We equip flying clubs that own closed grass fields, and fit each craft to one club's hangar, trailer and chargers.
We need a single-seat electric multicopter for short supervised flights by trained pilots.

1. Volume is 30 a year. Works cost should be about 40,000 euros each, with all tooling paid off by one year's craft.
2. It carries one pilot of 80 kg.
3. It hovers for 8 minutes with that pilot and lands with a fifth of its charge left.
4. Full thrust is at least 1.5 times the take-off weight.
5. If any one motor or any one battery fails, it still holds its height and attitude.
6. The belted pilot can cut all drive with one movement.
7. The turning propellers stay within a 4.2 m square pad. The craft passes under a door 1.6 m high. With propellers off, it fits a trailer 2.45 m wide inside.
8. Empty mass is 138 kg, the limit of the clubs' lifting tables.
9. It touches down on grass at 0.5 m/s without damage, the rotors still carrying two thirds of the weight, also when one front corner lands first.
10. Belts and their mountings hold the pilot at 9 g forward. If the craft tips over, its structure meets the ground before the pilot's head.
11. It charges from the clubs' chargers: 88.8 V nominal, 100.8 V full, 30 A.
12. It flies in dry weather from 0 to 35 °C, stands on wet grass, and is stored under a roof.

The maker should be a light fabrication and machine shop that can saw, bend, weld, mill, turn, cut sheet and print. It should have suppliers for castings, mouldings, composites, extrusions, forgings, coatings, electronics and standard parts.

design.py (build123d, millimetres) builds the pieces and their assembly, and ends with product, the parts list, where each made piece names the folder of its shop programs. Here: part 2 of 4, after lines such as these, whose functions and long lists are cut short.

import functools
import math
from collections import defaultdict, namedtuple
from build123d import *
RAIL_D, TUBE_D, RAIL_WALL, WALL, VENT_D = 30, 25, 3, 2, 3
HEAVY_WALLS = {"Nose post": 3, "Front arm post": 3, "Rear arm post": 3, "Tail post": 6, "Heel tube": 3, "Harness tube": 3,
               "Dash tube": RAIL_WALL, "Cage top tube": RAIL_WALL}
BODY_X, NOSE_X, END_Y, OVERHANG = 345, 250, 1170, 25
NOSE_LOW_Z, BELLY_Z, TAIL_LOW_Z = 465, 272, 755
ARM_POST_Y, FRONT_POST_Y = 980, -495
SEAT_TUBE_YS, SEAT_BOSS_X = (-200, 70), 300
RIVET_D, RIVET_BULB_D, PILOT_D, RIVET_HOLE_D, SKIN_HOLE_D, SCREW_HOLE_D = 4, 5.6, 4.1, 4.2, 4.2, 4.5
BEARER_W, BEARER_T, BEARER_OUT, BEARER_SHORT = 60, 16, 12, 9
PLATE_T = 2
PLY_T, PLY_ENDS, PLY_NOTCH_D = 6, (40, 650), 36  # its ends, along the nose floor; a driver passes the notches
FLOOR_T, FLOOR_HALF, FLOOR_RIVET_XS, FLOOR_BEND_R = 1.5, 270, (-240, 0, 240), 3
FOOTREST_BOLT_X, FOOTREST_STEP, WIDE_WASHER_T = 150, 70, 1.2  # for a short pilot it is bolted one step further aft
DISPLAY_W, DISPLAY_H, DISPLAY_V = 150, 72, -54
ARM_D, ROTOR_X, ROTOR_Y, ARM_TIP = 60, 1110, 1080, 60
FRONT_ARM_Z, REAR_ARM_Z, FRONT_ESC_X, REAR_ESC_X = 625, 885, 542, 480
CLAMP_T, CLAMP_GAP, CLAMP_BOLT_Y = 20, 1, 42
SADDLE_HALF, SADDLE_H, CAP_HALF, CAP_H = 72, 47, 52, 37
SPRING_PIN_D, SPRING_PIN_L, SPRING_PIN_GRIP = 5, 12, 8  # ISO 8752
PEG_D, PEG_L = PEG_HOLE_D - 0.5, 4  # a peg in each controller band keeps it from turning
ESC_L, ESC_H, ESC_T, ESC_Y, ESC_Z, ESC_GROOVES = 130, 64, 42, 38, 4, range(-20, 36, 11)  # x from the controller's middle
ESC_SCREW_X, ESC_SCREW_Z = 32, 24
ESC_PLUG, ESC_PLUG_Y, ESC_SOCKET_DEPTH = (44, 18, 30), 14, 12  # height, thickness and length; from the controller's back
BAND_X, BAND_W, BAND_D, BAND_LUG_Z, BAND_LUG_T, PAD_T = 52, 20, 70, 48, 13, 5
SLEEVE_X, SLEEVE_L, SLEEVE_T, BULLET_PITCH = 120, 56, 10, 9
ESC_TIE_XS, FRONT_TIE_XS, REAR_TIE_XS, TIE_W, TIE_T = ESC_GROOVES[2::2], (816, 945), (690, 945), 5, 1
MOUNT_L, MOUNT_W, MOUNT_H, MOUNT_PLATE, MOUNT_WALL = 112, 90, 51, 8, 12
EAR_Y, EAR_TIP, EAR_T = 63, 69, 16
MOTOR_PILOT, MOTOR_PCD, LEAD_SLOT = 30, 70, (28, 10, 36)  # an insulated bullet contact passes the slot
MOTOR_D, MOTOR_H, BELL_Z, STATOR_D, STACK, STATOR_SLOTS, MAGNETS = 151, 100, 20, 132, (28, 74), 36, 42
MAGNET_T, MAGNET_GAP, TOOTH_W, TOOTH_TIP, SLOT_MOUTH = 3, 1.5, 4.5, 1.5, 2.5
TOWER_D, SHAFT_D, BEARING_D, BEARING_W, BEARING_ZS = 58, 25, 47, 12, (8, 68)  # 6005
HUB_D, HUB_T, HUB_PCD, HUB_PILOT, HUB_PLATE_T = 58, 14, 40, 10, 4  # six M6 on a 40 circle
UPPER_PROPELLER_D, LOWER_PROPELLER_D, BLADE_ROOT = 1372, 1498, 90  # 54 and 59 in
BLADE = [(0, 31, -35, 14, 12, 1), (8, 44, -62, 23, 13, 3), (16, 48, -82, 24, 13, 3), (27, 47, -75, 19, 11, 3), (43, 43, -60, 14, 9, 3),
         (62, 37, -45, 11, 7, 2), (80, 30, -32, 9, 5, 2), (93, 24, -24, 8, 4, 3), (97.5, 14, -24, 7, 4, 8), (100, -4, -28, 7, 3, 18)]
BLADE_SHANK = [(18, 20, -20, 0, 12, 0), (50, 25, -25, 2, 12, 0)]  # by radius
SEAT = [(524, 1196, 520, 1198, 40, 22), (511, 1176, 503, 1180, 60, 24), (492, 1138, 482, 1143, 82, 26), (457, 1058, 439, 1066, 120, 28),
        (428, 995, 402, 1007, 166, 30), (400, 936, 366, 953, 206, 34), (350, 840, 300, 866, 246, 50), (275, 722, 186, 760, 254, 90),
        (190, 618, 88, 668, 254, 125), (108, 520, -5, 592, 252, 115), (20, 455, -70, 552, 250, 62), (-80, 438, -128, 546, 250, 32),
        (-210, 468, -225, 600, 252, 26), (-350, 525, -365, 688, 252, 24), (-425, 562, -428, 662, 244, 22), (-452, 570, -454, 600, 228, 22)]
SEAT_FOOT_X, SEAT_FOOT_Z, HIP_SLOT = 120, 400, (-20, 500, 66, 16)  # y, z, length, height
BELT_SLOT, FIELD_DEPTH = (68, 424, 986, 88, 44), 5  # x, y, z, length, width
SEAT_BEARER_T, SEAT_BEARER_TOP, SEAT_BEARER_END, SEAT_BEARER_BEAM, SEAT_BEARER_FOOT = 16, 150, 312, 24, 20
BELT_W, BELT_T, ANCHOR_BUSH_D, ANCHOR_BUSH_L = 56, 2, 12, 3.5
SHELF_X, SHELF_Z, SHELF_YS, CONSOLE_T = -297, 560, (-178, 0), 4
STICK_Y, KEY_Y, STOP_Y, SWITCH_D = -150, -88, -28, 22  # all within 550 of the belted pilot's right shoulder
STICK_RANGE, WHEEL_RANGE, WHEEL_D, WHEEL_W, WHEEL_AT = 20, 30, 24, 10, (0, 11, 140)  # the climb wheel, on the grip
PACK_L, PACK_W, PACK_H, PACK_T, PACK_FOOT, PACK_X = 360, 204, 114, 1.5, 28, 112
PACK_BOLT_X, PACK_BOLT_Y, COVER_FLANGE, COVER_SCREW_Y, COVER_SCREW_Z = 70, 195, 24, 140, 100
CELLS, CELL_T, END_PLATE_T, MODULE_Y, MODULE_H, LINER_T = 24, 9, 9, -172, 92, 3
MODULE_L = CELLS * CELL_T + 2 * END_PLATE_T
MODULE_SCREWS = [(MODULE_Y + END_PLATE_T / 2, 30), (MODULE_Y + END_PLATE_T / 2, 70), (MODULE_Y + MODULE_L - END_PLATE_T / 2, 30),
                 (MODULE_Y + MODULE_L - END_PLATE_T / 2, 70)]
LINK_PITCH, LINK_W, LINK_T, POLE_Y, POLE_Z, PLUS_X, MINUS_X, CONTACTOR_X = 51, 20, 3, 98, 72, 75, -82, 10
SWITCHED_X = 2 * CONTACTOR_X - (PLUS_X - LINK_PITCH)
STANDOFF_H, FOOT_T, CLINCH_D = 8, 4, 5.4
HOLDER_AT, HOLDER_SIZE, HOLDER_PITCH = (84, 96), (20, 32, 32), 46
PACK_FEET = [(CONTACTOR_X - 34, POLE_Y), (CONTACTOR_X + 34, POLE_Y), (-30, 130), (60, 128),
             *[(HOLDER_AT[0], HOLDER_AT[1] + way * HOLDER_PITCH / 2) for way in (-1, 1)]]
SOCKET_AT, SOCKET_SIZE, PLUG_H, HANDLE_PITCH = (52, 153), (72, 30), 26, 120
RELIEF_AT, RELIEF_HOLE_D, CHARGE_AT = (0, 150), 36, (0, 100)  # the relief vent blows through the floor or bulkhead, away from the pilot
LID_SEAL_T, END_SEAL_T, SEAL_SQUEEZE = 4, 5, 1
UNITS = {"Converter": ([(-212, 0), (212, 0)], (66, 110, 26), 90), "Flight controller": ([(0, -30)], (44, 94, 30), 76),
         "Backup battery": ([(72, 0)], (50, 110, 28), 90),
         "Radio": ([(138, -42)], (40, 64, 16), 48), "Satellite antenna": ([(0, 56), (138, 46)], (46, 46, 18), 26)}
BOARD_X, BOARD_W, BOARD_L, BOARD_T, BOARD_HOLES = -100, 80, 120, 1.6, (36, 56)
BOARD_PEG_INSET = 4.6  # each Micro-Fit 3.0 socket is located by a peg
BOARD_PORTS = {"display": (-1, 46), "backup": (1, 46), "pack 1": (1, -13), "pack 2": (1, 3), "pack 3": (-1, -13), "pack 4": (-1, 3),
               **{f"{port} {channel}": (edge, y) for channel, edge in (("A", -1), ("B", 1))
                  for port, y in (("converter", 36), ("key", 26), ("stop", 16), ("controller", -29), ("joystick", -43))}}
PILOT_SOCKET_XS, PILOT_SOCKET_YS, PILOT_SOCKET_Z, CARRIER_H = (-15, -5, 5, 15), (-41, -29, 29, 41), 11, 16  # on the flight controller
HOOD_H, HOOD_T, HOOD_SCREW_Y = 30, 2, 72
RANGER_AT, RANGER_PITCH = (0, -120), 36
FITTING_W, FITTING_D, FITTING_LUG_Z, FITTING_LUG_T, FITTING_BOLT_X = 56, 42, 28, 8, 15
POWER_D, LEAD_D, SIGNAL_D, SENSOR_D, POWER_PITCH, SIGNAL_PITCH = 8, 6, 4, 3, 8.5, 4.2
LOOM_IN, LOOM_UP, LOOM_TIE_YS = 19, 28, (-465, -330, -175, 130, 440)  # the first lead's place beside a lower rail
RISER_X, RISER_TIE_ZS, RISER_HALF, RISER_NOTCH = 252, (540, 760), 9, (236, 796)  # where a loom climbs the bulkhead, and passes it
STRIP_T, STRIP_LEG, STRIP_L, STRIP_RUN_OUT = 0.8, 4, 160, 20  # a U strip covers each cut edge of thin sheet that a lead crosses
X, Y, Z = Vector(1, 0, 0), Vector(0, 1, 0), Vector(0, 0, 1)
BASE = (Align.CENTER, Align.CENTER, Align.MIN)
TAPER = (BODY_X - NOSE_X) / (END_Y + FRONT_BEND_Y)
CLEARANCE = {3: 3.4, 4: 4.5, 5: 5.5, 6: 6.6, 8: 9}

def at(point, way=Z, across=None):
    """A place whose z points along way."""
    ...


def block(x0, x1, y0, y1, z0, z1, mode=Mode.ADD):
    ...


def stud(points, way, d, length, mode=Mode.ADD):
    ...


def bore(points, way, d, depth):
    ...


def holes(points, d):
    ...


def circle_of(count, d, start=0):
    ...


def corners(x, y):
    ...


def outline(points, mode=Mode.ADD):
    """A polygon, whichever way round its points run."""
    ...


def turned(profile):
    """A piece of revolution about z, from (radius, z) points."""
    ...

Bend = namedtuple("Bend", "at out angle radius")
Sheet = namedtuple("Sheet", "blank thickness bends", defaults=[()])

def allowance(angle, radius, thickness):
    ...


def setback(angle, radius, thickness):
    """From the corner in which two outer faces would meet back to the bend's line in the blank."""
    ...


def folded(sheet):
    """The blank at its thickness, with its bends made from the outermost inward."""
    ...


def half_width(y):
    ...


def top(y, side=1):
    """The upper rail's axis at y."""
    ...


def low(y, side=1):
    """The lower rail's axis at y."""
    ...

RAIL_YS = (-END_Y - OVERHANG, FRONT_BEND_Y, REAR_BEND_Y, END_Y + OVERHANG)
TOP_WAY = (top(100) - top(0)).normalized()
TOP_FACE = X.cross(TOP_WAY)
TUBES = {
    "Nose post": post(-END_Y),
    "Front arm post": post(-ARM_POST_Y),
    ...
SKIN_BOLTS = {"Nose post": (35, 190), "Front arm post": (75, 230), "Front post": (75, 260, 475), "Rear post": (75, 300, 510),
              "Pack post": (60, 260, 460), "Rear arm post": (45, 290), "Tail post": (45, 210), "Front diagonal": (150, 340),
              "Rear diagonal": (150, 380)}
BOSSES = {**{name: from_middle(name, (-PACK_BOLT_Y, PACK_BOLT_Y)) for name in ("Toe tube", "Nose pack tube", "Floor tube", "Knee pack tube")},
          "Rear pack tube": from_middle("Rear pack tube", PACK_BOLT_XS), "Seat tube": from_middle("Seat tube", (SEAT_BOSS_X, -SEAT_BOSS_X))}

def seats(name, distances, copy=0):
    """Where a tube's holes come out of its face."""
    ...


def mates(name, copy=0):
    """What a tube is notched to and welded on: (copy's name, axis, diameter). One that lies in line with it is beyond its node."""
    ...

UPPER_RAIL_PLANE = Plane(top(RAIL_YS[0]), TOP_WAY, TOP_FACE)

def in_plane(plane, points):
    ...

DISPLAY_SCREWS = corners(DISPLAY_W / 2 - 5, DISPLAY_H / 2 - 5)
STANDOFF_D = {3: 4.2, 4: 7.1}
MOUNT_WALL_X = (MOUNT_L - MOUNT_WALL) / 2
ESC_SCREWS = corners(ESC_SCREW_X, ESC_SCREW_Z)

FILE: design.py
def make_rear_band():
    """Half of an orange clamp, with the pad for one end of a controller; x is measured from the controller's middle."""
    x0, x1 = BAND_X - BAND_W / 2, BAND_X + BAND_W / 2
    with BuildPart() as band:
        stud([(x0, 0, 0)], X, BAND_D, BAND_W)
        with BuildSketch(Plane.XZ):
            with Locations((BAND_X, 0)):
                RectangleRounded(BAND_W, 2 * BAND_LUG_Z + BAND_W, 6)
        extrude(amount=-BAND_LUG_T)
        block(ESC_SCREW_X - 10, x1, ESC_Y - PAD_T, ESC_Y, ESC_Z - ESC_H / 2, ESC_Z + ESC_H / 2)
        block(x0, x1, BAND_LUG_T, ESC_Y, ESC_Z - ESC_H / 2, ESC_Z + ESC_H / 2 - 8)
        bore([(0, 0, 0)], X, ARM_D, x1)
        stud([(BAND_X, ARM_D / 2 + 1, 0)], -Y, PEG_D, PEG_L)
        split(bisect_by=Plane.XZ.offset(-CLAMP_GAP), keep=Keep.BOTTOM)
        bore([(BAND_X, 0, z) for z in (-BAND_LUG_Z, BAND_LUG_Z)], Y, CLEARANCE[5], BAND_LUG_T)
        bore([(x, ESC_Y - PAD_T, ESC_Z + z) for x, z in ESC_SCREWS if x > 0], Y, CLEARANCE[4], PAD_T)
    return band.part


def make_front_band():
    return mirror(make_rear_band(), Plane.XZ)


def plug_key(length, width):
    """A plug's nose; its cut corner lets it in one way only."""
    x, y = length / 2 - 4, width / 2 - 4
    return [(-x, -y), (x, -y), (x, y), (0.55 * y - x, y), (-x, 0.45 * y)]


def keyed_plug(length, width, height, depth):
    with BuildPart() as plug:
        Box(length, width, height, align=BASE)
        fillet(plug.edges().filter_by(Axis.Z), 4)
        with BuildSketch():
            outline(plug_key(length, width))
            offset(amount=0.02, kind=Kind.INTERSECTION)
        extrude(amount=1 - depth)
    return plug.part


ESC_SOCKET = Plane((-ESC_L / 2, ESC_PLUG_Y, 0), Z, -X)


def make_controller():
    """The back is y = 0; the socket for supply and commands faces inboard, and three phase leads leave outboard."""
    with BuildPart() as case:
        block(-ESC_L / 2, ESC_L / 2, 0, ESC_T, -ESC_H / 2, ESC_H / 2)
        chamfer(case.faces().sort_by(Axis.Y)[-1].edges(), 4)
        for x in ESC_GROOVES:
            block(x - 3, x + 3, ESC_T - 4, ESC_T, -ESC_H, ESC_H, Mode.SUBTRACT)
        bore([(x, 0, z) for x, z in ESC_SCREWS], Y, 4, 8)
        with BuildSketch(ESC_SOCKET):
            outline(plug_key(*ESC_PLUG[:2]))
        extrude(amount=-ESC_SOCKET_DEPTH, mode=Mode.SUBTRACT)
    return case.part


def make_controller_plug():
    return keyed_plug(*ESC_PLUG, ESC_SOCKET_DEPTH)


def make_phase_connector():
    """Three mated bullet contacts, side by side in one sleeve."""
    with BuildPart() as sleeve:
        with BuildSketch():
            SlotCenterToCenter(2 * BULLET_PITCH, SLEEVE_T)
        extrude(amount=SLEEVE_L)
        chamfer(sleeve.edges().filter_by(Axis.Z, reverse=True), 1.5)
    return sleeve.part


LEAD_ANGLES = (-22, -33, -44)
LEAD_R = (ARM_D + LEAD_D) / 2 + 0.5
LEAD_SPOTS = [(LEAD_R * math.cos(math.radians(a)), LEAD_R * math.sin(math.radians(a))) for a in LEAD_ANGLES]
POWER_SPOTS, BUS_SPOT = [(13.5, -45), (4.5, -45)], (9, -50)  # y, z under a cross tube
DECK_LEAD_R = (TUBE_D + SIGNAL_D) / 2 + 0.5


def cable_tie(circles):
    """A band about x, drawn tight round circles (y, z, radius) in anticlockwise order; its head lies on the first."""
    leave = [math.atan2(b[1] - a[1], b[0] - a[0]) - math.acos((a[2] - b[2]) / math.dist(a[:2], b[:2]))
             for a, b in zip(circles, [*circles[1:], circles[0]])]
    point = lambda c, angle, grow: (c[0] + (c[2] + grow) * math.cos(angle), c[1] + (c[2] + grow) * math.sin(angle))
    with BuildPart() as tie:
        with BuildSketch(Plane.YZ):
            for grow, mode in ((TIE_T, Mode.ADD), (0.02, Mode.SUBTRACT)):
                with BuildLine():
                    for k, circle in enumerate(circles):
                        start, end = leave[k - 1], leave[k]
                        ThreePointArc(*[point(circle, a, grow) for a in (start, start + (end - start) % math.tau / 2, end)])
                        Line(point(circle, end, grow), point(circles[(k + 1) % len(circles)], end, grow))
                make_face(mode=mode)
            with Locations(point(circles[0], math.pi / 2, 2.3)):
                Rectangle(6, 4)
        extrude(amount=TIE_W / 2, both=True)
    return tie.part


def make_arm_tie():
    tube, leads = (0, 0, ARM_D / 2), [(y, z, LEAD_D / 2 + 0.3) for y, z in LEAD_SPOTS]
    return cable_tie([tube, *[(-y, z, r) for y, z, r in leads], tube, *leads[::-1]])


def make_root_tie():
    (y, z), (bus_y, bus_z) = POWER_SPOTS[0], BUS_SPOT
    return cable_tie([(0, 0, ARM_D / 2), (-y, z, 4.5), (-bus_y, bus_z, 2.5), (bus_y, bus_z, 2.5), (y, z, 4.5)])


def make_deck_tie():
    return cable_tie([(0, 0, TUBE_D / 2), (0, -DECK_LEAD_R, SIGNAL_D / 2 + 0.5)])


def power_slot(pole, layer):
    """A power lead's place in a loom: inboard of the rail, and above it."""
    return LOOM_IN + POWER_PITCH * pole, LOOM_UP + POWER_PITCH * layer


def signal_slot(k):
    """The signal leads lie on the power leads, in rows of four."""
    return LOOM_IN - 2 + SIGNAL_PITCH * (k % 4), LOOM_UP + POWER_PITCH + 6.3 + SIGNAL_PITCH * (k // 4)


def make_loom_tie():
    return cable_tie([(*signal_slot(7), 2.2), (*signal_slot(4), 2.2), (0, 0, TUBE_D / 2), (*power_slot(1, 0), 4.3)])


def off_bulkhead(slot):
    """A lead's place on the bulkhead: inboard of the riser's middle, and ahead of the sheet."""
    return slot[0] - LOOM_IN - POWER_PITCH / 2, slot[1] - LOOM_UP + POWER_PITCH / 2 + STRIP_T


def make_riser_tie():
    """Passes through two slots in the bulkhead."""
    behind = [(side * (RISER_HALF - 1), -FLOOR_T + 0.4, 0.5) for side in (-1, 1)]
    return cable_tie([(*off_bulkhead(signal_slot(7)), 2.2), (*off_bulkhead(signal_slot(4)), 2.2), *behind])


def make_controller_tie():
    y, upper, lower = ESC_Y + ESC_T - 4.5, ESC_Z + ESC_H / 2 - 0.5, ESC_Z - ESC_H / 2 + 0.5
    return cable_tie([(y, upper, 0.7), (-y, upper, 0.7), (-y, lower, 0.7), (0, 0, ARM_D / 2), (y, lower, 0.7)])


MOTOR_SCREWS = circle_of(4, MOTOR_PCD, 45)


def make_motor_mount():
    """One of two like halves that clamp the arm's tip; the ears on +y are tapped."""
    inner = MOUNT_H - MOUNT_PLATE
    with BuildPart() as mount:
        block(-MOUNT_L / 2, MOUNT_L / 2, -MOUNT_W / 2, MOUNT_W / 2, inner, MOUNT_H)
        for x in (-MOUNT_WALL_X, MOUNT_WALL_X):
            block(x - MOUNT_WALL / 2, x + MOUNT_WALL / 2, -MOUNT_W / 2, MOUNT_W / 2, CLAMP_GAP / 2, inner)
            block(x - MOUNT_WALL / 2, x + MOUNT_WALL / 2, -EAR_TIP, EAR_TIP, CLAMP_GAP / 2, CLAMP_GAP / 2 + EAR_T)
            bore([(x, -EAR_Y, 0)], Z, CLEARANCE[5], inner)
            bore([(x, EAR_Y, 0)], Z, 5, inner)
        bore([(-MOUNT_L, 0, 0)], X, ARM_D, 2 * MOUNT_L)
        bore([(MOUNT_WALL_X, 0, 0)], Z, SPRING_PIN_D, MOUNT_H)
        with BuildSketch(Plane.XY.offset(inner)):
            Circle(MOTOR_PILOT / 2)
            with Locations(*MOTOR_SCREWS):
                Circle(CLEARANCE[6] / 2)
            with Locations((0, -LEAD_SLOT[2]), (0, LEAD_SLOT[2])):
                SlotOverall(*LEAD_SLOT[:2])
        extrude(amount=MOUNT_PLATE, mode=Mode.SUBTRACT)
    return mount.part


# ---------------------------------------------------------------- Motor and propeller; the motor's mounting face is z = 0

HUB_SCREWS = circle_of(6, HUB_PCD)
YOKE_R, BELL_WALL, AIR_GAP = 42, 3, 0.8


def make_motor_base():
    foot, rim, seat = 56, MOTOR_D / 2 - 2, BEARING_D / 2
    lower, upper = BEARING_ZS[0] + BEARING_W, BEARING_ZS[1]
    with BuildPart() as base:
        add(turned([(0, -2), (MOTOR_PILOT / 2 - 0.05, -2), (MOTOR_PILOT / 2 - 0.05, 0), (foot, 0), (rim, BELL_Z - 4), (rim, BELL_Z - 1),
                    (rim - 3, BELL_Z - 1), (foot - 2, 4), (YOKE_R, 4), (YOKE_R, 12),
                    (TOWER_D / 2 + 3, 12), (TOWER_D / 2 + 3, STACK[0]), (TOWER_D / 2, STACK[0]), (TOWER_D / 2, upper + BEARING_W),
                    (seat, upper + BEARING_W), (seat, upper), (seat - 3, upper),
                    (seat - 3, lower), (seat, lower), (seat, BEARING_ZS[0]), (seat - 3, BEARING_ZS[0]), (seat - 3, 2), (0, 2)]))
        with Locations((0, 0, 4)), PolarLocations(foot + 8, 16):
            Box(20, 19, 10, align=BASE, mode=Mode.SUBTRACT)
        bore(MOTOR_SCREWS, Z, 6, 12)
    return base.part


def coil_sides():
    """The slots between parallel teeth."""
    with BuildSketch() as slots:
        Circle(STATOR_D / 2 - TOOTH_TIP)
        Circle(YOKE_R + 4, mode=Mode.SUBTRACT)
        with PolarLocations(STATOR_D / 2, STATOR_SLOTS, start_angle=180 / STATOR_SLOTS):
            Rectangle(STATOR_D - 2 * YOKE_R, TOOTH_W, mode=Mode.SUBTRACT)
    return slots.sketch


def make_motor_stator():
    with BuildPart() as core:
        with BuildSketch(Plane.XY.offset(STACK[0])):
            Circle(STATOR_D / 2)
            Circle(TOWER_D / 2, mode=Mode.SUBTRACT)
            add(coil_sides(), mode=Mode.SUBTRACT)
            with PolarLocations(STATOR_D / 2, STATOR_SLOTS):
                Rectangle(4 * TOOTH_TIP, SLOT_MOUTH, mode=Mode.SUBTRACT)
            with PolarLocations((YOKE_R + TOWER_D / 2) / 2 + 1, 6):
                Rectangle(8, 22, mode=Mode.SUBTRACT)
        extrude(amount=STACK[1] - STACK[0])
    return core.part


def make_motor_winding():
    inner, outer = YOKE_R + 3, STATOR_D / 2 - 1
    with BuildPart() as winding:
        extrude(Pos(0, 0, STACK[0]) * coil_sides(), amount=STACK[1] - STACK[0], dir=Z)
        for z, way in zip(STACK, (-1, 1)):
            add(turned([(inner, z), (outer, z), (outer - 3, z + 7 * way), (inner + 3, z + 7 * way)]))
    return winding.part


def make_motor_bell():
    r, deck = MOTOR_D / 2, MOTOR_H - 6
    ribs = [p for z in range(BELL_Z + 8, BELL_Z + 44, 4) for p in ((r, z), (r - 0.7, z + 1), (r, z + 2))]
    with BuildPart() as bell:
        add(turned([(r - BELL_WALL, BELL_Z), (r - 1, BELL_Z), (r, BELL_Z + 2), *ribs, (r, deck - 18), (r - 4, deck - 4), (r - 7, deck),
                    (HUB_D / 2, deck), (HUB_D / 2, MOTOR_H),
                    (SHAFT_D / 2, MOTOR_H), (SHAFT_D / 2, deck - 10), (HUB_D / 2, deck - 10), (HUB_D / 2 + 6, deck - 5), (r - 10, deck - 5),
                    (r - BELL_WALL, deck - 18)]))
        with Locations((0, 0, deck - 6)), PolarLocations(50, 8):
            Cylinder(12, 6, align=BASE, mode=Mode.SUBTRACT)
        bore([(x, y, MOTOR_H) for x, y in HUB_SCREWS], -Z, 6, 14)
    return bell.part


def make_motor_magnets():
    # The magnets are drawn in one with the steel flux ring that they are bonded in
    inner, outer = STATOR_D / 2 + AIR_GAP, MOTOR_D / 2 - BELL_WALL
    with BuildPart() as magnets:
        with BuildSketch(Plane.XY.offset(STACK[0])):
            Circle(outer)
            Circle(inner, mode=Mode.SUBTRACT)
            with PolarLocations(inner, MAGNETS):
                Rectangle(2 * MAGNET_T, MAGNET_GAP, mode=Mode.SUBTRACT)
        extrude(amount=STACK[1] - STACK[0])
    return magnets.part


def make_motor_shaft():
    """A collar under the lower bearing and one over the upper hold the rotor both ways."""
    r, pilot, lower, upper = SHAFT_D / 2, HUB_PILOT / 2 - 0.03, BEARING_ZS[0], BEARING_ZS[1] + BEARING_W
    return turned([(8, lower - 4), (r + 3, lower - 4), (r + 3, lower), (r, lower), (r, upper), (r + 3, upper), (r + 3, upper + 4),
                   (r, upper + 4), (r, MOTOR_H), (pilot, MOTOR_H),
                   (pilot, MOTOR_H + HUB_T + 2), (pilot - 1, MOTOR_H + HUB_T + 3), (0, MOTOR_H + HUB_T + 3), (0, upper), (8, upper)])


def make_bearing_inner_ring():
    # Balls, cage and seals count as part of the outer ring
    return turned([(SHAFT_D / 2, 0), (16, 0), (16, BEARING_W), (SHAFT_D / 2, BEARING_W)])


def make_bearing_outer_ring():
    return turned([(16.05, 0.3), (20, 0.3), (20, 0), (BEARING_D / 2, 0), (BEARING_D / 2, BEARING_W), (20, BEARING_W), (20, BEARING_W - 0.3),
                   (16.05, BEARING_W - 0.3)])


def blade_section(radius, leading, trailing, pitch, thickness, droop):
    slope, camber = math.tan(math.radians(pitch)), min(pitch, 8) / 25
    point = lambda share, high: Vector(radius, (y := leading + (trailing - leading) * share), y * slope - droop + thickness * high)
    shape = [(0.03, 0.2), (0.14, 0.42), (0.35, 0.5), (0.7, 0.33)]
    faces = [Edge.make_spline([point(0, 0), *[point(s, h * (way + camber)) for s, h in shape], point(1, 0.06 * way)],
                              parameters=[0, 0.12, 0.27, 0.47, 0.75, 1]) for way in (1, -1)]
    return Face(Wire([*faces, Edge.make_line(point(1, 0.06), point(1, -0.06))]))


@functools.cache
def propeller(d):
    """Two blades that lift when they turn anticlockwise."""
    with BuildPart() as blade:
        loft([blade_section(*row)
              for row in [*BLADE_SHANK, *[(BLADE_ROOT + (d / 2 - BLADE_ROOT) * share / 100, *rest) for share, *rest in BLADE]]])
    with BuildPart() as blades:
        Cylinder(HUB_D / 2, HUB_T)
        with PolarLocations(0, 2):
            add(blade.part)
        bore([(0, 0, -HUB_T)], Z, HUB_PILOT, 2 * HUB_T)
        bore([(x, y, -HUB_T) for x, y in HUB_SCREWS], Z, 6.2, 2 * HUB_T)
    return blades.part


def make_anticlockwise_upper_propeller():
    return propeller(UPPER_PROPELLER_D)


def make_clockwise_upper_propeller():
    return mirror(propeller(UPPER_PROPELLER_D), Plane.XZ)


def make_anticlockwise_lower_propeller():
    return propeller(LOWER_PROPELLER_D)


def make_clockwise_lower_propeller():
    return mirror(propeller(LOWER_PROPELLER_D), Plane.XZ)


def propeller_plate_sheet():
    with BuildSketch() as blank:
        Circle(HUB_D / 2)
        holes([(0, 0)], HUB_PILOT + 0.3)
        holes(HUB_SCREWS, CLEARANCE[6])
    return Sheet(blank.sketch, HUB_PLATE_T)


def make_propeller_plate():
    return folded(propeller_plate_sheet())


# ---------------------------------------------------------------- Seat, harness and controls

def seat_section(spine_y, spine_z, rim_y, rim_z, half, thick):
    spine, rim = Vector(0, spine_y, spine_z), Vector(0, rim_y, rim_z)
    depth, up = (rim - spine).length, (rim - spine).normalized()
    front = [(0, 0), (0.35 * half, 0.04 * depth), (0.64 * half, 0.24 * depth), (0.86 * half - 6, 0.72 * depth), (half - 11, depth),
             (half, 0.95 * depth - 10)]
    back = [(0, -thick), (0.4 * half, 0.02 * depth - thick), (0.72 * half, 0.14 * depth - thick), (0.92 * half, 0.5 * depth - 0.9 * thick),
            (half - 3, 0.82 * depth - 0.5 * thick - 5), front[-1]]
    steps = (0, 3, 6, 9, 11, 12)
    return Face(Wire([Edge.make_spline([spine + X * x + up * h for x, h in [*[(-x, h) for x, h in side[:0:-1]], *side][::way]],
                                       parameters=[*[-s for s in steps[:0:-1]], *steps])
                      for side, way in ((front, 1), (back, -1))]))


# Sunk fields in the seat: middle, normal, and the half width at each height.
SEAT_FIELDS = [((0, 478, 1104), (0, -0.92, 0.4), [(46, -44), (29, 44)]), ((0, 316, 784), (0, -0.84, 0.54), [(56, -88), (39, 88)]),
               ((0, 146, 572), (0, -0.77, 0.64), [(56, -66), (86, -10), (58, 66)]),
               *[((side * 176, 254, 764), (-side * 0.55, -0.68, 0.48), [(32, -96), (22, 96)]) for side in (-1, 1)]]
SEAT_FEET = [(x, y) for x in (-SEAT_FOOT_X, SEAT_FOOT_X) for y in SEAT_TUBE_YS]


def sunk_field(shell, middle, normal, rows):
    """What a field of even depth takes out of the shell."""
    with BuildSketch() as field:
        outline([*rows, *[(-x, y) for x, y in rows[::-1]]])
        fillet(field.vertices(), 16)
    normal = Vector(normal).normalized()
    with BuildPart(mode=Mode.PRIVATE) as recess:
        extrude(Plane(Vector(middle) - normal * 24, X - normal * normal.X, normal) * field.sketch, amount=70, dir=normal)
        add(shell.translate(-normal * FIELD_DEPTH), mode=Mode.SUBTRACT)
    return max(recess.solids(), key=lambda solid: solid.volume)


def make_seat():
    # A bought double-walled moulding, drawn solid
    with BuildPart() as shell:
        loft([seat_section(*row) for row in SEAT])
    with BuildPart() as seat:
        add(shell.part)
        for x, y in SEAT_FEET:
            with BuildPart(mode=Mode.PRIVATE) as foot:
                stud([(x, y, SEAT_FOOT_Z)], Z, 56, 170)
                add(shell.part, mode=Mode.SUBTRACT)
            add(foot.solids().sort_by(Axis.Z)[0])
        for field in SEAT_FIELDS:
            add(sunk_field(shell.part, *field), mode=Mode.SUBTRACT)
        for side in (-1, 1):
            with BuildSketch(Plane((side * 200, *HIP_SLOT[:2]), Y, X)):
                RectangleRounded(*HIP_SLOT[2:], 5)
            extrude(amount=100, both=True, mode=Mode.SUBTRACT)
            x, y, z, length, width = BELT_SLOT
            with BuildSketch(Plane((side * x, y, z), X, (0, -1, 0.25))):
                SlotOverall(length, width, rotation=-side * 8)
            extrude(amount=60, both=True, mode=Mode.SUBTRACT)
        bore([(x, y, SEAT_FOOT_Z) for x, y in SEAT_FEET], Z, 8, 18)
    return seat.part


SEAT_TUBE_TOP = BELLY_Z + TUBE_D / 2
SEAT_BEARER_H = SEAT_FOOT_Z - SEAT_TUBE_TOP
SEAT_BEARER_BOLTS = [Vector(side * x, y, SEAT_BEARER_T / 2) for side in (-1, 1)
                     for x, y in ((SEAT_BOSS_X, SEAT_BEARER_FOOT), (SEAT_FOOT_X, SEAT_BEARER_H))]


def seat_bearer_sheet():
    """An arch that stands on a seat tube's two bosses, clear of the floor; the tube ties its feet together."""
    rim = [(SEAT_BEARER_TOP - 10, SEAT_BEARER_H - SEAT_BEARER_BEAM), (FLOOR_HALF + 4, 0), (SEAT_BEARER_END, 0),
           (SEAT_BEARER_END, SEAT_BEARER_FOOT),
           (SEAT_BOSS_X - 16, SEAT_BEARER_FOOT), (SEAT_BEARER_TOP, SEAT_BEARER_H)]
    with BuildSketch() as blank:
        outline([*rim, *[(-x, y) for x, y in rim[::-1]]])
        fillet(blank.vertices(), 4)
    return Sheet(blank.sketch, SEAT_BEARER_T)


def make_seat_bearer():
    with BuildPart() as bearer:
        add(folded(seat_bearer_sheet()))
        bore(SEAT_BEARER_BOLTS, -Y, CLEARANCE[8], SEAT_BEARER_BEAM + 4)
    return bearer.part


def webbing(rows, fitting):
    """A belt through rows of middle point and direction of its width, with an adjuster or buckle on one run."""
    # The steel anchor plates, adjusters and buckle are drawn in one with the webbing
    points = [Vector(p) for p, _ in rows]
    sections = []
    for k, (_, width) in enumerate(rows):
        run = (points[min(k + 1, len(rows) - 1)] - points[k]).normalized() if k == 0 else (points[k] - points[k - 1]).normalized()
        run += (points[k + 1] - points[k]).normalized() if 0 < k < len(rows) - 1 else Vector()
        wide, thick = Vector(width) / max(1, Vector(width).length) * BELT_W / 2, Vector(width).cross(run).normalized() * BELT_T / 2
        sections.append(Face(Wire.make_polygon([points[k] + wide * a + thick * b for a, b in ((-1, -1), (1, -1), (1, 1), (-1, 1))])))
    with BuildPart() as strap:
        loft(sections, ruled=True)
        run = points[fitting + 1] - points[fitting]
        with Locations(at(points[fitting] + run / 2, run, run.cross(Vector(rows[fitting][1])))):
            Box(8, BELT_W + 8, 30)
    return strap.part


def shoulder_belt(rows, fitting):
    """Wrapped round the harness tube, which lies along x, and locked by a three-bar slide."""
    with BuildPart() as belt:
        add(webbing(rows, fitting))
        start, end = (Vector(p) for p, _ in rows[:2])
        with Locations(at((start + end) / 2, end - start, X)):
            Box(BELT_W + 8, 7, 22)
        stud([(-BELT_W / 2 - 1, 0, 0)], X, TUBE_D + 2 * BELT_T, BELT_W + 2)
        bore([(-BELT_W, 0, 0)], X, TUBE_D, 2 * BELT_W)
    return belt.part


def make_anchor_bush():
    """The bolt is tightened on this bush, not on the belt."""
    return turned([(4.2, 0), (ANCHOR_BUSH_D / 2, 0), (ANCHOR_BUSH_D / 2, BELT_T), (9, BELT_T), (9, ANCHOR_BUSH_L), (4.2, ANCHOR_BUSH_L)])


# Each shoulder belt reaches 800 beyond the seat's slot, and each lap belt is 710 long: they meet at the buckle on a tall pilot.
SHOULDER_RUN = [((0, -8, 6), X), ((1, -36, 57), X), ((3, -52, 64), X)]
LEFT_BELT = [*SHOULDER_RUN, ((5, -92, 61), X), ((30, -130, 25), (1, 0.1, 0.2)), ((105, -190, -39), (0.8, 0.5, 0.2)),
             ((178, -252, -85), (0.5, 0.8, 0.3)), ((204, -282, -125), (0.3, 1, 0)), ((222, -302, -217), (0.3, 1, 0)),
             ((255, -322, -295), (0.2, 1, 0)), ((292, -352, -335), (0, 1, 0.1)), ((298, -356, -349), Y), ((299, -376, -520), Y)]
RIGHT_BELT = [*[((-p[0], p[1], p[2]), w) for p, w in SHOULDER_RUN], ((-5, -96, 61), X), ((-28, -138, 47), (1, 0.3, -0.2)),
              ((-95, -170, 5), (0.6, -0.6, -0.5)), ((-172, -196, -43), (0.1, -0.7, -0.7)), ((-196, -192, -61), (0, -0.8, -0.6)),
              ((-204, -186, -177), (0, -1, -0.1)), ((-208, -186, -370), -Y), ((-210, -188, -560), -Y)]
LAP_BELT = [((10, 0, 1), Y * 0.35), ((-12, 0, 1), Y * 0.35), ((-18, -22, 50), Y), ((-34, -86, 185), Y), ((-44, -90, 195), Y),
            ((-170, -90, 195), Y), ((-225, -112, 168), (-0.7, 0.7, 0)), ((-252, -170, 146), -X), ((-255, -270, 171), -X),
            ((-255, -370, 211), -X)]


def make_left_shoulder_belt():
    return shoulder_belt(LEFT_BELT, 8)


def make_right_shoulder_belt():
    return shoulder_belt(RIGHT_BELT, 8)


def make_left_lap_belt():
    with BuildPart() as belt:
        add(webbing(LAP_BELT, 8))
        bore([(0, 0, -BELT_T)], Z, ANCHOR_BUSH_D + 0.2, 3 * BELT_T)
    return belt.part


def make_right_lap_belt():
    return mirror(make_left_lap_belt(), Plane.YZ)


CONSOLE_PLANE = Plane((-BODY_X + TUBE_D / 2, 0, 0), Y, X)
CONSOLE_SEATS = [p + X * TUBE_D for name, count in (("Front diagonal", 2), ("Rear diagonal", 1))
                 for p in seats(name, SKIN_BOLTS[name][:count], 1)]
STICK_SCREWS = corners(16, 16)
STICK_BASE, STICK_PIVOT_Z, STICK_LEAD_HOLE_D = 42, 30, 20


def console_sheet():
    """Bolted inside the two right diagonals; its shelf carries the joystick, the key and the stop button."""
    radius, (front, back) = 6, SHELF_YS
    line = SHELF_Z - setback(90, radius, CONSOLE_T)
    shelf = line + SHELF_X - CONSOLE_PLANE.origin.X - setback(90, radius, CONSOLE_T)
    bolts = (y0, z0), (y1, z1), (y2, z2) = in_plane(CONSOLE_PLANE, CONSOLE_SEATS)
    end = shelf + STICK_BASE / 2 + 6
    with BuildSketch() as blank:
        outline([(y0 - 8, z0 - 14), (y2 + 14, z0 - 14), (y2 + 14, z2 + 10), (back, line - 20), (back, end), (front, end), (front, line - 14),
                 (y1 - 14, line - 14), (y1 - 14, z1 - 8)])
        fillet(blank.vertices(), 4)
        with Locations((KEY_Y + 20, (z0 + line) / 2 - 10)):
            RectangleRounded(140, 90, 15, mode=Mode.SUBTRACT)
        holes(bolts, SCREW_HOLE_D)
        holes([(STICK_Y + a, shelf + b) for a, b in STICK_SCREWS], CLEARANCE[3])
        holes([(STICK_Y, shelf)], STICK_LEAD_HOLE_D)
        holes([(KEY_Y, shelf), (STOP_Y, shelf)], SWITCH_D + 0.4)
    return Sheet(blank.sketch, CONSOLE_T, [Bend((KEY_Y, line), (0, 1), 90, radius)])


def make_console():
    return folded(console_sheet())


def make_joystick_base():
    with BuildPart() as base:
        Box(STICK_BASE, STICK_BASE, STICK_PIVOT_Z + 5, align=BASE)
        fillet(base.edges().filter_by(Axis.Z), 4)
        with Locations((0, 0, STICK_PIVOT_Z)):
            Sphere(14.05, mode=Mode.SUBTRACT)
        bore(STICK_SCREWS, Z, 3, 8)
    return base.part

def make_joystick_grip():
    with BuildPart() as grip:
        Sphere(14)
        add(turned([(0, 0), (5, 0), (5, 30), (20, 34), (20, 40), (13, 46), (16, 80), (14, 120), (19, 140), (17, 156), (8, 162), (0, 162)]))
        bore([Vector(WHEEL_AT) - X * (WHEEL_W / 2 + 0.3)], X, WHEEL_D + 1, WHEEL_W + 0.6)
        bore([Vector(WHEEL_AT) - X * (WHEEL_W / 2 + 4.3)], X, 4.1, WHEEL_W + 8.6)
    return grip.part


def make_climb_wheel():
    """Under the thumb: rolled up it climbs, rolled down it sinks, and let go it springs back and holds the height."""
    with BuildPart() as wheel:
        with BuildSketch():
            Circle(WHEEL_D / 2)
            holes(circle_of(18, WHEEL_D + 0.6), 2)
        extrude(amount=WHEEL_W / 2, both=True)
        Cylinder(2, WHEEL_W + 8)
    return wheel.part


def make_display():
    with BuildPart() as case:
        block(-DISPLAY_W / 2, DISPLAY_W / 2, -DISPLAY_H / 2, DISPLAY_H / 2, -24, 0)
        fillet(case.edges().filter_by(Axis.Z), 3)
        block(-DISPLAY_W / 2 + 13, DISPLAY_W / 2 - 13, -DISPLAY_H / 2 + 6, DISPLAY_H / 2 - 6, 0, PLATE_T)
        bore(DISPLAY_SCREWS, -Z, 3, 8)
    return case.part


def make_stop_button():
    """A mushroom head that latches, inside a guard ring."""
    return turned([(0, -42), (10, -42), (10, -14), (SWITCH_D / 2, -14), (SWITCH_D / 2, 0), (23, 0), (23, 22), (21, 22), (21, 4), (9, 4),
                   (9, 12), (17, 13), (16, 19), (0, 22)])


def make_key_switch():
    with BuildPart() as switch:
        add(turned([(0, -42), (10, -42), (10, -14), (SWITCH_D / 2, -14), (SWITCH_D / 2, 0), (14.5, 0), (14.5, 5), (11, 9), (0, 9)]))
        block(-1.2, 1.2, -10, 10, 9, 32)
    return switch.part


def make_switch_nut():
    with BuildPart() as nut:
        with BuildSketch():
            RegularPolygon(13.5, 6, major_radius=False)
            Circle(SWITCH_D / 2, mode=Mode.SUBTRACT)
        extrude(amount=4)
    return nut.part


def make_top_fitting():
    """Half of the orange clamp on the cage's top tube."""
    with BuildPart() as fitting:
        stud([(-FITTING_W / 2, 0, 0)], X, FITTING_D, FITTING_W)
        with BuildSketch(Plane.XZ):
            RectangleRounded(FITTING_W, 2 * FITTING_LUG_Z + 16, 5)
        extrude(amount=-FITTING_LUG_T)
        bore([(-FITTING_W, 0, 0)], X, TUBE_D, 2 * FITTING_W)
        split(bisect_by=Plane.XZ.offset(-CLAMP_GAP / 2), keep=Keep.BOTTOM)
        bore([(x, 0, z) for x, z in corners(FITTING_BOLT_X, FITTING_LUG_Z)], Y, CLEARANCE[4], FITTING_LUG_T)
    return fitting.part


def make_radio_antenna():
    """Hangs behind the fitting, on its two lower bolts."""
    with BuildPart() as antenna:
        block(-22, 22, 0, 2, -12, 5)
        block(-6, 6, 0, 62, -16, -10)
        stud([(0, 55, -34)], Z, 9, 56)
        bore([(x, 0, 0) for x in (-FITTING_BOLT_X, FITTING_BOLT_X)], Y, CLEARANCE[4], 2)
    return antenna.part


# ---------------------------------------------------------------- Battery pack; the tray's underside is z = 0

PACK_BACK = setback(90, PACK_T, PACK_T)
PACK_INSIDE = PACK_W / 2 - PACK_T
PACK_BEND = allowance(90, PACK_T, PACK_T)


def pack_tray_sheet():
    line = PACK_W / 2 - PACK_BACK
    wall = lambda z: line + z - PACK_BACK
    with BuildSketch() as blank:
        RectangleRounded(2 * line - PACK_BEND - 3, PACK_L + 2 * PACK_FOOT, 4)
        Rectangle(2 * wall(PACK_H - 4), PACK_L - 4)
        holes(corners(PACK_BOLT_X, PACK_BOLT_Y), CLEARANCE[8])
        holes(PACK_FEET, STANDOFF_D[4])
        holes([(side * wall(z), y) for y, z in MODULE_SCREWS for side in (-1, 1)], CLEARANCE[4])
        holes(corners(wall(COVER_SCREW_Z), COVER_SCREW_Y), CLINCH_D)
        holes([RELIEF_AT], SWITCH_D + 0.4)
    return Sheet(blank.sketch, PACK_T, [Bend((side * line, 0), (side, 0), 90, PACK_T) for side in (-1, 1)])


def make_pack_tray():
    return folded(pack_tray_sheet())


def pack_cover_sheet():
    """The top is the blank's base; two end walls with feet and two side flanges hang from it."""
    side_line, end_line = PACK_W / 2 + PACK_T - PACK_BACK, PACK_L / 2 - PACK_BACK
    foot_line = end_line + PACK_H - PACK_T - 2 * PACK_BACK
    foot = lambda y: foot_line + y - (PACK_L / 2 - PACK_T) - PACK_BACK
    flange = lambda z: side_line + PACK_H - z - PACK_BACK
    with BuildSketch() as blank:
        RectangleRounded(2 * (PACK_INSIDE - 2), 2 * foot(PACK_L / 2 + PACK_FOOT), 4)
        Rectangle(2 * flange(PACK_H - COVER_FLANGE), PACK_L - 20)
        holes(corners(PACK_BOLT_X, foot(PACK_BOLT_Y)), CLEARANCE[8])
        holes(corners(flange(COVER_SCREW_Z), COVER_SCREW_Y), CLEARANCE[4])
        holes([(x, 0) for x in (-HANDLE_PITCH / 2, HANDLE_PITCH / 2)], CLEARANCE[5])
        with Locations(SOCKET_AT):
            RectangleRounded(SOCKET_SIZE[0] + 2, SOCKET_SIZE[1] + 2, 2, mode=Mode.SUBTRACT)
        holes([CHARGE_AT], SWITCH_D + 0.4)
    bends = [Bend((0, side * foot_line), (0, side), 90, PACK_T) for side in (-1, 1)] + [Bend((side * side_line, 0), (side, 0), -90, PACK_T)
            for side in (-1, 1)]
    return Sheet(blank.sketch, PACK_T, bends + [Bend((0, side * end_line), (0, side), -90, PACK_T) for side in (-1, 1)])


def make_pack_cover():
    return folded(pack_cover_sheet())


def pack_liner_sheet():
    """Keeps the cells off the tray."""
    with BuildSketch() as blank:
        RectangleRounded(2 * PACK_INSIDE - 6, MODULE_L, 5)
    return Sheet(blank.sketch, LINER_T)


def make_pack_liner():
    return folded(pack_liner_sheet())


def lid_seal_sheet():
    """Lines the cover's top, is squeezed on the tray's walls, and closes round the socket."""
    with BuildSketch() as blank:
        Rectangle(PACK_W, PACK_L - 2 * PACK_T)
        with Locations(SOCKET_AT):
            Rectangle(SOCKET_SIZE[0] - SEAL_SQUEEZE, SOCKET_SIZE[1] - SEAL_SQUEEZE, mode=Mode.SUBTRACT)
        holes([CHARGE_AT], 34)
        holes([(x, 0) for x in (-HANDLE_PITCH / 2, HANDLE_PITCH / 2)], 12)
    return Sheet(blank.sketch, LID_SEAL_T)


def make_lid_seal():
    return folded(lid_seal_sheet())


def end_seal_sheet():
    """Lines an end wall of the cover, and is squeezed on the tray's floor and walls."""
    floor, roof = PACK_T - SEAL_SQUEEZE, PACK_H - PACK_T - LID_SEAL_T
    with BuildSketch() as blank:
        with Locations((0, (floor + roof) / 2)):
            Rectangle(2 * (PACK_INSIDE + SEAL_SQUEEZE), roof - floor)
        fillet(blank.vertices().sort_by(Axis.Y)[:2], PACK_T + SEAL_SQUEEZE)
    return Sheet(blank.sketch, END_SEAL_T)


def make_end_seal():
    return folded(end_seal_sheet())


def make_relief_vent():
    """Shut against water by its membrane, which bursts if a cell gives off gas."""
    return turned([(0, -6), (8, -6), (8, -8), (14, -8), (15, -7), (15, 0), (SWITCH_D / 2, 0), (SWITCH_D / 2, 7.5), (8, 7.5), (8, -5), (0, -5)])


def make_charge_socket():
    # Its sealing cap is drawn in one with it
    return turned([(0, -22), (10, -22), (10, -10), (SWITCH_D / 2, -10), (SWITCH_D / 2, 0), (15, 0), (15, 3), (13, 3), (13, 15),
                   (11, 17), (0, 17)])


def make_cell_module():
    """Pouch cells between two end plates; the poles stand on the rear plate. Screws enter only the plates and poles."""
    # Cells, plates and poles are drawn as one solid
    end, floor, roof = MODULE_Y + MODULE_L, PACK_T + LINER_T, PACK_T + MODULE_H
    with BuildPart() as module:
        block(-PACK_INSIDE + 8, PACK_INSIDE - 8, MODULE_Y, end, floor, roof - 3)
        for y in (MODULE_Y, end - END_PLATE_T):
            block(-PACK_INSIDE, PACK_INSIDE, y, y + END_PLATE_T, floor, roof)
        with Locations((0, MODULE_Y + MODULE_L / 2, floor)), GridLocations(0, CELL_T, 1, CELLS):
            Box(2 * PACK_INSIDE - 8, CELL_T - 1.5, roof - floor, align=BASE)
        for x in (PLUS_X, MINUS_X):
            block(x - 11, x + 11, end, POLE_Y + 11, POLE_Z - 20, POLE_Z)
            bore([(x, POLE_Y, POLE_Z)], -Z, 6, 14)
        for side in (-1, 1):
            bore([(side * PACK_INSIDE, y, z) for y, z in MODULE_SCREWS], -X * side, 4, 10)
    return module.part


def make_management_board():
    with BuildPart() as board:
        block(-80, 80, -150, -30, 0, 3)
        for x in (-45, 45):
            block(x - 28, x + 28, -140, -60, 3, 11)
        block(-60, 60, -44, -32, 3, 10)
    return board.part


def footed(feet):
    """Lugs for the standoffs under a unit."""
    stud([(x, y, STANDOFF_H) for x, y in feet], Z, 18, FOOT_T)
    bore([(x, y, STANDOFF_H) for x, y in feet], Z, CLEARANCE[4], FOOT_T)


def make_contactor():
    poles = [(x, POLE_Y, POLE_Z) for x in (SWITCHED_X, PLUS_X - LINK_PITCH)]
    with BuildPart() as contactor:
        stud([(CONTACTOR_X, POLE_Y, STANDOFF_H)], Z, 54, POLE_Z - STANDOFF_H - 6)
        footed(PACK_FEET[:2])
        stud(poles, -Z, 16, 6)
        bore(poles, -Z, 6, 14)
    return contactor.part


def make_fuse_holder():
    with BuildPart() as holder:
        with Locations((*HOLDER_AT, STANDOFF_H)):
            Box(*HOLDER_SIZE, align=BASE)
        footed(PACK_FEET[4:])
    return holder.part


# The socket's poles: the first branch, the minus, and the second branch, whose fuse lies on the first one's tab.
SOCKET_POLES = [(SWITCHED_X, POLE_Y + LINK_PITCH, POLE_Z), (MINUS_X, POLE_Y + LINK_PITCH, POLE_Z),
                (SWITCHED_X - LINK_PITCH, POLE_Y, POLE_Z + LINK_T)]


def make_pack_socket():
    (x, y), (length, width), branch_x = SOCKET_AT, SOCKET_SIZE, SOCKET_POLES[2][0]
    with BuildPart() as socket:
        block(MINUS_X - 11, x, y - width / 2 - 1, y + width / 2, STANDOFF_H, POLE_Z - 10)
        block(branch_x - 9, branch_x + 9, POLE_Y - 9, y, STANDOFF_H, POLE_Z - 10)
        block(RELIEF_AT[0] - 16, RELIEF_AT[0] + 16, y - width, y + width, 0, 24, Mode.SUBTRACT)
        block(x - length / 2, x + length / 2, y - width / 2, y + width / 2, STANDOFF_H, PACK_H + 2)
        for foot_x, foot_y in PACK_FEET[2:4]:
            block(foot_x - 9, foot_x + 9, foot_y + 4, y, STANDOFF_H, STANDOFF_H + FOOT_T)
        footed(PACK_FEET[2:4])
        stud(SOCKET_POLES, -Z, 16, 14)
        bore(SOCKET_POLES, -Z, 6, 14)
        with BuildSketch(Plane.XY.offset(PACK_H + 2)):
            with Locations(SOCKET_AT):
                outline(plug_key(*SOCKET_SIZE))
        extrude(amount=-16, mode=Mode.SUBTRACT)
    return socket.part


def make_pack_plug():
    return keyed_plug(*SOCKET_SIZE, PLUG_H, 16)


def link_sheet():
    with BuildSketch() as blank:
        SlotCenterToCenter(LINK_PITCH, LINK_W)
        holes([(-LINK_PITCH / 2, 0), (LINK_PITCH / 2, 0)], CLEARANCE[6])
    return Sheet(blank.sketch, LINK_T)


def make_link():
    return folded(link_sheet())


def make_fuse():
    with BuildPart() as fuse:
        add(make_link())
        block(-14, 14, -11, 11, -3, 12)
    return fuse.part


def make_shunt():
    with BuildPart() as shunt:
        add(make_link())
        block(-11, 11, -14, 14, 0, 14)
    return shunt.part


def make_pack_handle():
    half = HANDLE_PITCH / 2
    with BuildPart() as handle:
        with BuildLine() as path:
            FilletPolyline((-half, 0, 0), (-half, 0, 34), (half, 0, 34), (half, 0, 0), radius=14)
        with BuildSketch():
            with Locations((-half, 0)):
                Circle(6)
        sweep(path=path.wire())
        bore([(-half, 0), (half, 0)], Z, 5, 12)
    return handle.part


# ---------------------------------------------------------------- Avionics

def unit(name, corner=4):
    _, size, pitch = UNITS[name]
    with BuildPart() as case:
        with BuildSketch():
            RectangleRounded(*size[:2], corner)
        extrude(amount=size[2])
        bore([(0, -pitch / 2), (0, pitch / 2)], Z, 3, 8)
    return case.part


def make_converter():
    width, length, height = UNITS["Converter"][1]
    with BuildPart() as converter:
        add(unit("Converter"))
        with Locations((0, 0, height)), GridLocations(9, 0, 6, 1):
            Box(5, length, 14, mode=Mode.SUBTRACT)
    return converter.part


def make_flight_controller():
    """A carrier with the damped cube of inertial units on it, and a latching socket for each lead."""
    width, length, height = UNITS["Flight controller"][1]
    with BuildPart() as controller:
        add(unit("Flight controller"))
        for way in (-1, 1):
            block(-width, width, way * 20, way * length, CARRIER_H, height, Mode.SUBTRACT)
        with Locations(*[(x, y, PILOT_SOCKET_Z) for x in PILOT_SOCKET_XS for y in PILOT_SOCKET_YS]):
            Box(8, 6, CARRIER_H, align=BASE, mode=Mode.SUBTRACT)
    return controller.part


def make_backup_battery():
    return unit("Backup battery")


def make_radio():
    return unit("Radio")


def make_satellite_antenna():
    return unit("Satellite antenna", 22)


def make_height_sensor():
    with BuildPart() as sensor:
        block(-24, 24, -11, 11, 0, 18)
        stud([(x, 0, 18) for x in (-9, 9)], Z, 14, 3)
        bore([(-RANGER_PITCH / 2, 0), (RANGER_PITCH / 2, 0)], Z, 3, 8)
    return sensor.part


def make_arming_board():
    with BuildPart() as board:
        with BuildSketch():
            Rectangle(BOARD_W, BOARD_L)
            holes(corners(*BOARD_HOLES), 3.2)
            holes([(edge * (BOARD_W / 2 - BOARD_PEG_INSET), y) for edge, y in BOARD_PORTS.values()], 3)
        extrude(amount=BOARD_T)
    return board.part


def make_board_hood():
    """Open below, with a window along each side for the plugs."""
    half_w, half_l = BOARD_W / 2 + 2, BOARD_L / 2 + 2
    with BuildPart() as hood:
        with BuildSketch():
            RectangleRounded(2 * (half_w + HOOD_T), 2 * (half_l + HOOD_T), 4)
        extrude(amount=HOOD_H)
        chamfer(hood.faces().sort_by(Axis.Z)[-1].edges(), 1)
        for way in (-1, 1):
            block(-7, 7, way * half_l, way * (HOOD_SCREW_Y + 6), 0, 14)
        block(-half_w, half_w, -half_l, half_l, 0, HOOD_H - HOOD_T, Mode.SUBTRACT)
        block(-BOARD_W, BOARD_W, -half_l + 9, half_l - 9, 0, HOOD_H - 10, Mode.SUBTRACT)
        bore([(0, -HOOD_SCREW_Y), (0, HOOD_SCREW_Y)], Z, 3.4, 14)
    return hood.part


# ---------------------------------------------------------------- Standard parts; a screw's head bears on z = 0

CAP_HEAD = {3: (5.5, 2.5), 4: (7, 3), 5: (8.5, 4), 6: (10, 5), 8: (13, 6)}  # ISO 4762: diameter, key
BUTTON_HEAD = {3: (5.7, 1.65, 2), 4: (7.6, 2.2, 2.5), 5: (9.5, 2.75, 3), 6: (10.5, 3.3, 4), 8: (14, 4.4, 5)}  # ISO 7380: diameter, height, key
LOCKNUT = {4: (7, 3.2, 5), 5: (8, 4.7, 6.2)}  # ISO 10511: flats, height of the hexagon, height
# Closed-end blind rivets: the sheets that they hold, the tube's wall, and their length before setting
RIVETS = {"Floor rivet": (FLOOR_T, WALL, 9.5), "Plate rivet": (PLATE_T, WALL, 9.5),
          "Heel rivet": (FLOOR_T + PLY_T, HEAVY_WALLS["Heel tube"], 16)}


def screw(d, length, head, key):
    with BuildPart() as part:
        add(turned([(0, -length), (d / 2 - 0.5, -length), (d / 2, -length + 0.5), (d / 2, 0), *head, (0, head[-1][1])]))
        with BuildSketch(Plane.XY.offset(head[-1][1])):
            RegularPolygon(key / 2, 6, major_radius=False)
        extrude(amount=-0.55 * head[-1][1], mode=Mode.SUBTRACT)
    return part.part


def make_cap_screw(d, length):
    r, key = CAP_HEAD[d][0] / 2, CAP_HEAD[d][1]
    return screw(d, length, [(r, 0), (r, 0.9 * d), (0.9 * r, d)], key)


def make_button_screw(d, length):
    across_head, height, key = BUTTON_HEAD[d]
    return screw(d, length, [(across_head / 2, 0), (across_head / 2, 0.15 * height), (0.45 * across_head, 0.4 * height),
                             (0.24 * across_head, height)], key)


def make_sheet_screw():
    with BuildPart() as part:
        add(turned([(0, -13), (0.4, -13), (2.1, -9.6), (2.1, 0), (4, 0), (4, 2), (2.6, 3.5), (0, 3.5)]))
        block(-2, 2, -0.5, 0.5, 2, 3.5, Mode.SUBTRACT)
        block(-0.5, 0.5, -2, 2, 2, 3.5, Mode.SUBTRACT)
    return part.part


def make_locknut(d):
    flats, hexagon, height = LOCKNUT[d]
    with BuildPart() as nut:
        with BuildSketch():
            RegularPolygon(flats / 2, 6, major_radius=False)
        extrude(amount=hexagon)
        Cylinder(0.45 * flats, height, align=BASE)
        bore([(0, 0, 0)], Z, d, height)
    return nut.part


def make_rivet(name):
    """As set: its bulb bears inside the tube's wall."""
    (sheets, wall, _), r, bulb = RIVETS[name], RIVET_D / 2, RIVET_BULB_D / 2
    grip = sheets + TUBE_D / 2 - math.sqrt((TUBE_D / 2 - wall) ** 2 - bulb ** 2)
    return turned([(0, -grip - 4), (r, -grip - 4), (r, -grip - 2), (bulb, -grip - 1.2), (bulb, -grip), (r, -grip), (r, 0), (2 * r, 0),
                   (3.6, 0.7), (1.1, 1.3), (1.1, 0.8), (0, 0.8)])


def make_wide_washer():
    return turned([(2.65, 0), (7.5, 0), (7.5, WIDE_WASHER_T), (2.65, WIDE_WASHER_T)])


def make_spring_pin():
    """As it sits in its hole, closed up from 5.5 across."""
    r = SPRING_PIN_D / 2
    with BuildPart() as pin:
        add(turned([(r - 1, 0), (r - 0.3, 0), (r, 0.9), (r, SPRING_PIN_L - 0.9), (r - 0.3, SPRING_PIN_L), (r - 1, SPRING_PIN_L)]))
        block(0, r, -0.15, 0.15, 0, SPRING_PIN_L, Mode.SUBTRACT)
    return pin.part


def make_clinch_nut():
    return turned([(2, -0.9), (CLINCH_D / 2, -0.9), (CLINCH_D / 2, 0), (3.95, 0), (3.95, 2), (2, 2)])


def make_standoff(d):
    return turned([(d / 2, 0), (STANDOFF_D[d] / 2, 0), (STANDOFF_D[d] / 2, STANDOFF_H), (d / 2, STANDOFF_H)])


# ---------------------------------------------------------------- Where every copy goes, and in which order

PLACES, BODIES, JOINS, CABLES = defaultdict(list), defaultdict(list, frame=[]), [], []
JOINTS, DRIVES = [], []


class Site:
    """A frame of reference on one body, in which copies are placed and fitted."""

    def __init__(self, place=Location(), body="frame"):
        self.place, self.body = place, body

    def within(self, place, body=None):
        return Site(self.place * place, body or self.body)

    def point(self, *p):
        return (self.place * Pos(Vector(*p))).position

    def way(self, *v):
        return self.point(*v) - self.place.position

    def put(self, piece, *places):
        first = len(PLACES[piece])
        PLACES[piece] += [self.place * place for place in places or [Location()]]
        names = [f"{piece}-{k + 1}" for k in range(first, len(PLACES[piece]))]
        BODIES[self.body] += names
        return names

    def step(self, names, way, travel=60):
        return {"put": names, "from": self.way(way).normalized(), "travel": travel}

    def fasten(self, piece, points, way, travel=40):
        """Screws, nuts or pins that come from way and seat on points."""
        return self.step(self.put(piece, *[at(p, way) for p in points]), way, travel)

    def lead(self, *points):
        return [(self.body, self.point(p)) for p in points]


CRAFT = Site()


def join(kind, these, those):
    JOINS.extend([a, b, kind] for a in these for b in those)


def group(name, steps, way, travel):
    return [{"group": name, "steps": steps}, {"put": [f"@{name}"], "from": way, "travel": travel}]


def moved(names, *moves):
    """A step whose way in is given as straight moves, from its place outward."""
    return {"put": names, "path": list(moves)}


def weld_frame():
    """TIG welded in a jig: two side frames, the tubes between them, the truss and the cage; then drilled and coated."""
    for name, tubes in TUBES.items():
        for k, copy in enumerate(CRAFT.put(name, *[tube.plane.location * Rot(180 * k, 0, 0) for k, tube in enumerate(tubes)])):
            join("weld", [copy], dict.fromkeys(mate for mate, _, _ in mates(name, k)))
    CRAFT.put("Upper rail", UPPER_RAIL_PLANE.location, Plane(top(RAIL_YS[0], -1), TOP_WAY, -TOP_FACE).location)
    sides = []
    for k, (side, lower) in enumerate(((1, "Left lower rail"), (-1, "Right lower rail")), 1):
        steps = [{"put": CRAFT.put(lower, Pos(low(RAIL_YS[0], side)))},
                 CRAFT.step([f"{name}-{k}" for name in TUBES if name.endswith("post")], Z),
                 CRAFT.step([f"Front diagonal-{k}", f"Rear diagonal-{k}"], Z, 600)]
        for end, z, posts in ((-1, FRONT_ARM_Z, ("Front arm post", "Nose post")), (1, REAR_ARM_Z, ("Rear arm post", "Tail post"))):
            origin = Vector(side * half_width(end * ARM_POST_Y), end * ARM_POST_Y, z + SADDLE_H + BEARER_T / 2)
            bearer = CRAFT.put("Clamp bearer", at(origin, Z * -side * end, (-side * TAPER, end, 0)))
            join("weld", bearer, [f"{name}-{k}" for name in posts])
            steps.append(CRAFT.step(bearer, Z, 100))
        sides.append([*steps, CRAFT.step([f"Upper rail-{k}"], Z)])
    names = list(TUBES)
    between = [f"{name}-{k + 1}" for name in names[names.index("Deck diagonal"):names.index("Harness stay")]
               for k in range(len(TUBES[name])) if not name.endswith("brace")]
    steps = [*sides[0], CRAFT.step(["Front deck brace-1"], -X), CRAFT.step(["Nose top tube-1", *between], -X),
             CRAFT.step(["Rear deck brace-1"], -X), CRAFT.step(["Harness stay-1"], -X, 800), CRAFT.step(["Harness stay-2"], -X, 300),
             CRAFT.step(["Nose diagonal-1"], TUBES["Nose diagonal"][0].way),
             CRAFT.step(["Nose bottom tube-1"], -X, 600),
             *group("right side frame", sides[1], -X, 200)]
    for name, distances in BOSSES.items():
        for k, tube in enumerate(TUBES[name]):
            steps.append(CRAFT.fasten("Boss", seats(name, distances, k), tube.face))
            join("weld", steps[-1]["put"], [f"{name}-{k + 1}"])
    steps += [CRAFT.step([f"{name}-1"], TUBES[name][0].way)
              for name in names[::-1] if name.endswith("strut")] + [CRAFT.step(["Dash tube-1"], X, 320)]
    triangle = lambda side, k: [{"put": [f"{side} cage leg-1"]}, CRAFT.step([f"Cage brace-{k + 1}"], TUBES["Cage brace"][k].way),
                                CRAFT.step([f"{side} cage stay-1"], TUBES["Cage brace"][k].way)]
    cage = [*triangle("Left", 0), CRAFT.step(["Cage cross tube-1", "Lower cage tie-1", "Upper cage tie-1"], -X),
            *group("right cage side", triangle("Right", 1), -X, 100), CRAFT.step(["Cage top tube-1"], X, 300)]
    steps += group("roll cage", cage, Z, 100)
    return steps


def plug_tubes():
    ends = []
    for k, side in enumerate((1, -1), 1):
        lower = "Left lower rail-1" if side > 0 else "Right lower rail-1"
        for line, rail, bumper, plug in ((top, f"Upper rail-{k}", "Upper rail bumper", "Rail plug"),
                                         (low, lower, "Lower rail bumper", "Tube plug")):
            nose, front, rear, tail = (line(y, side) for y in RAIL_YS)
            ends += [(bumper, rail, nose, nose - front), (plug, rail, tail, tail - rear)]
    ends += [("Tube plug", f"{name}-1", end, X * end.X) for name in ("Dash tube", "Cage top tube") for end in TUBES[name][0][:2]]
    steps = [CRAFT.fasten(piece, [end], way) for piece, _, end, way in ends]
    for step, (_, tube, _, _) in zip(steps, ends):
        join("press", step["put"], [tube])
    return steps
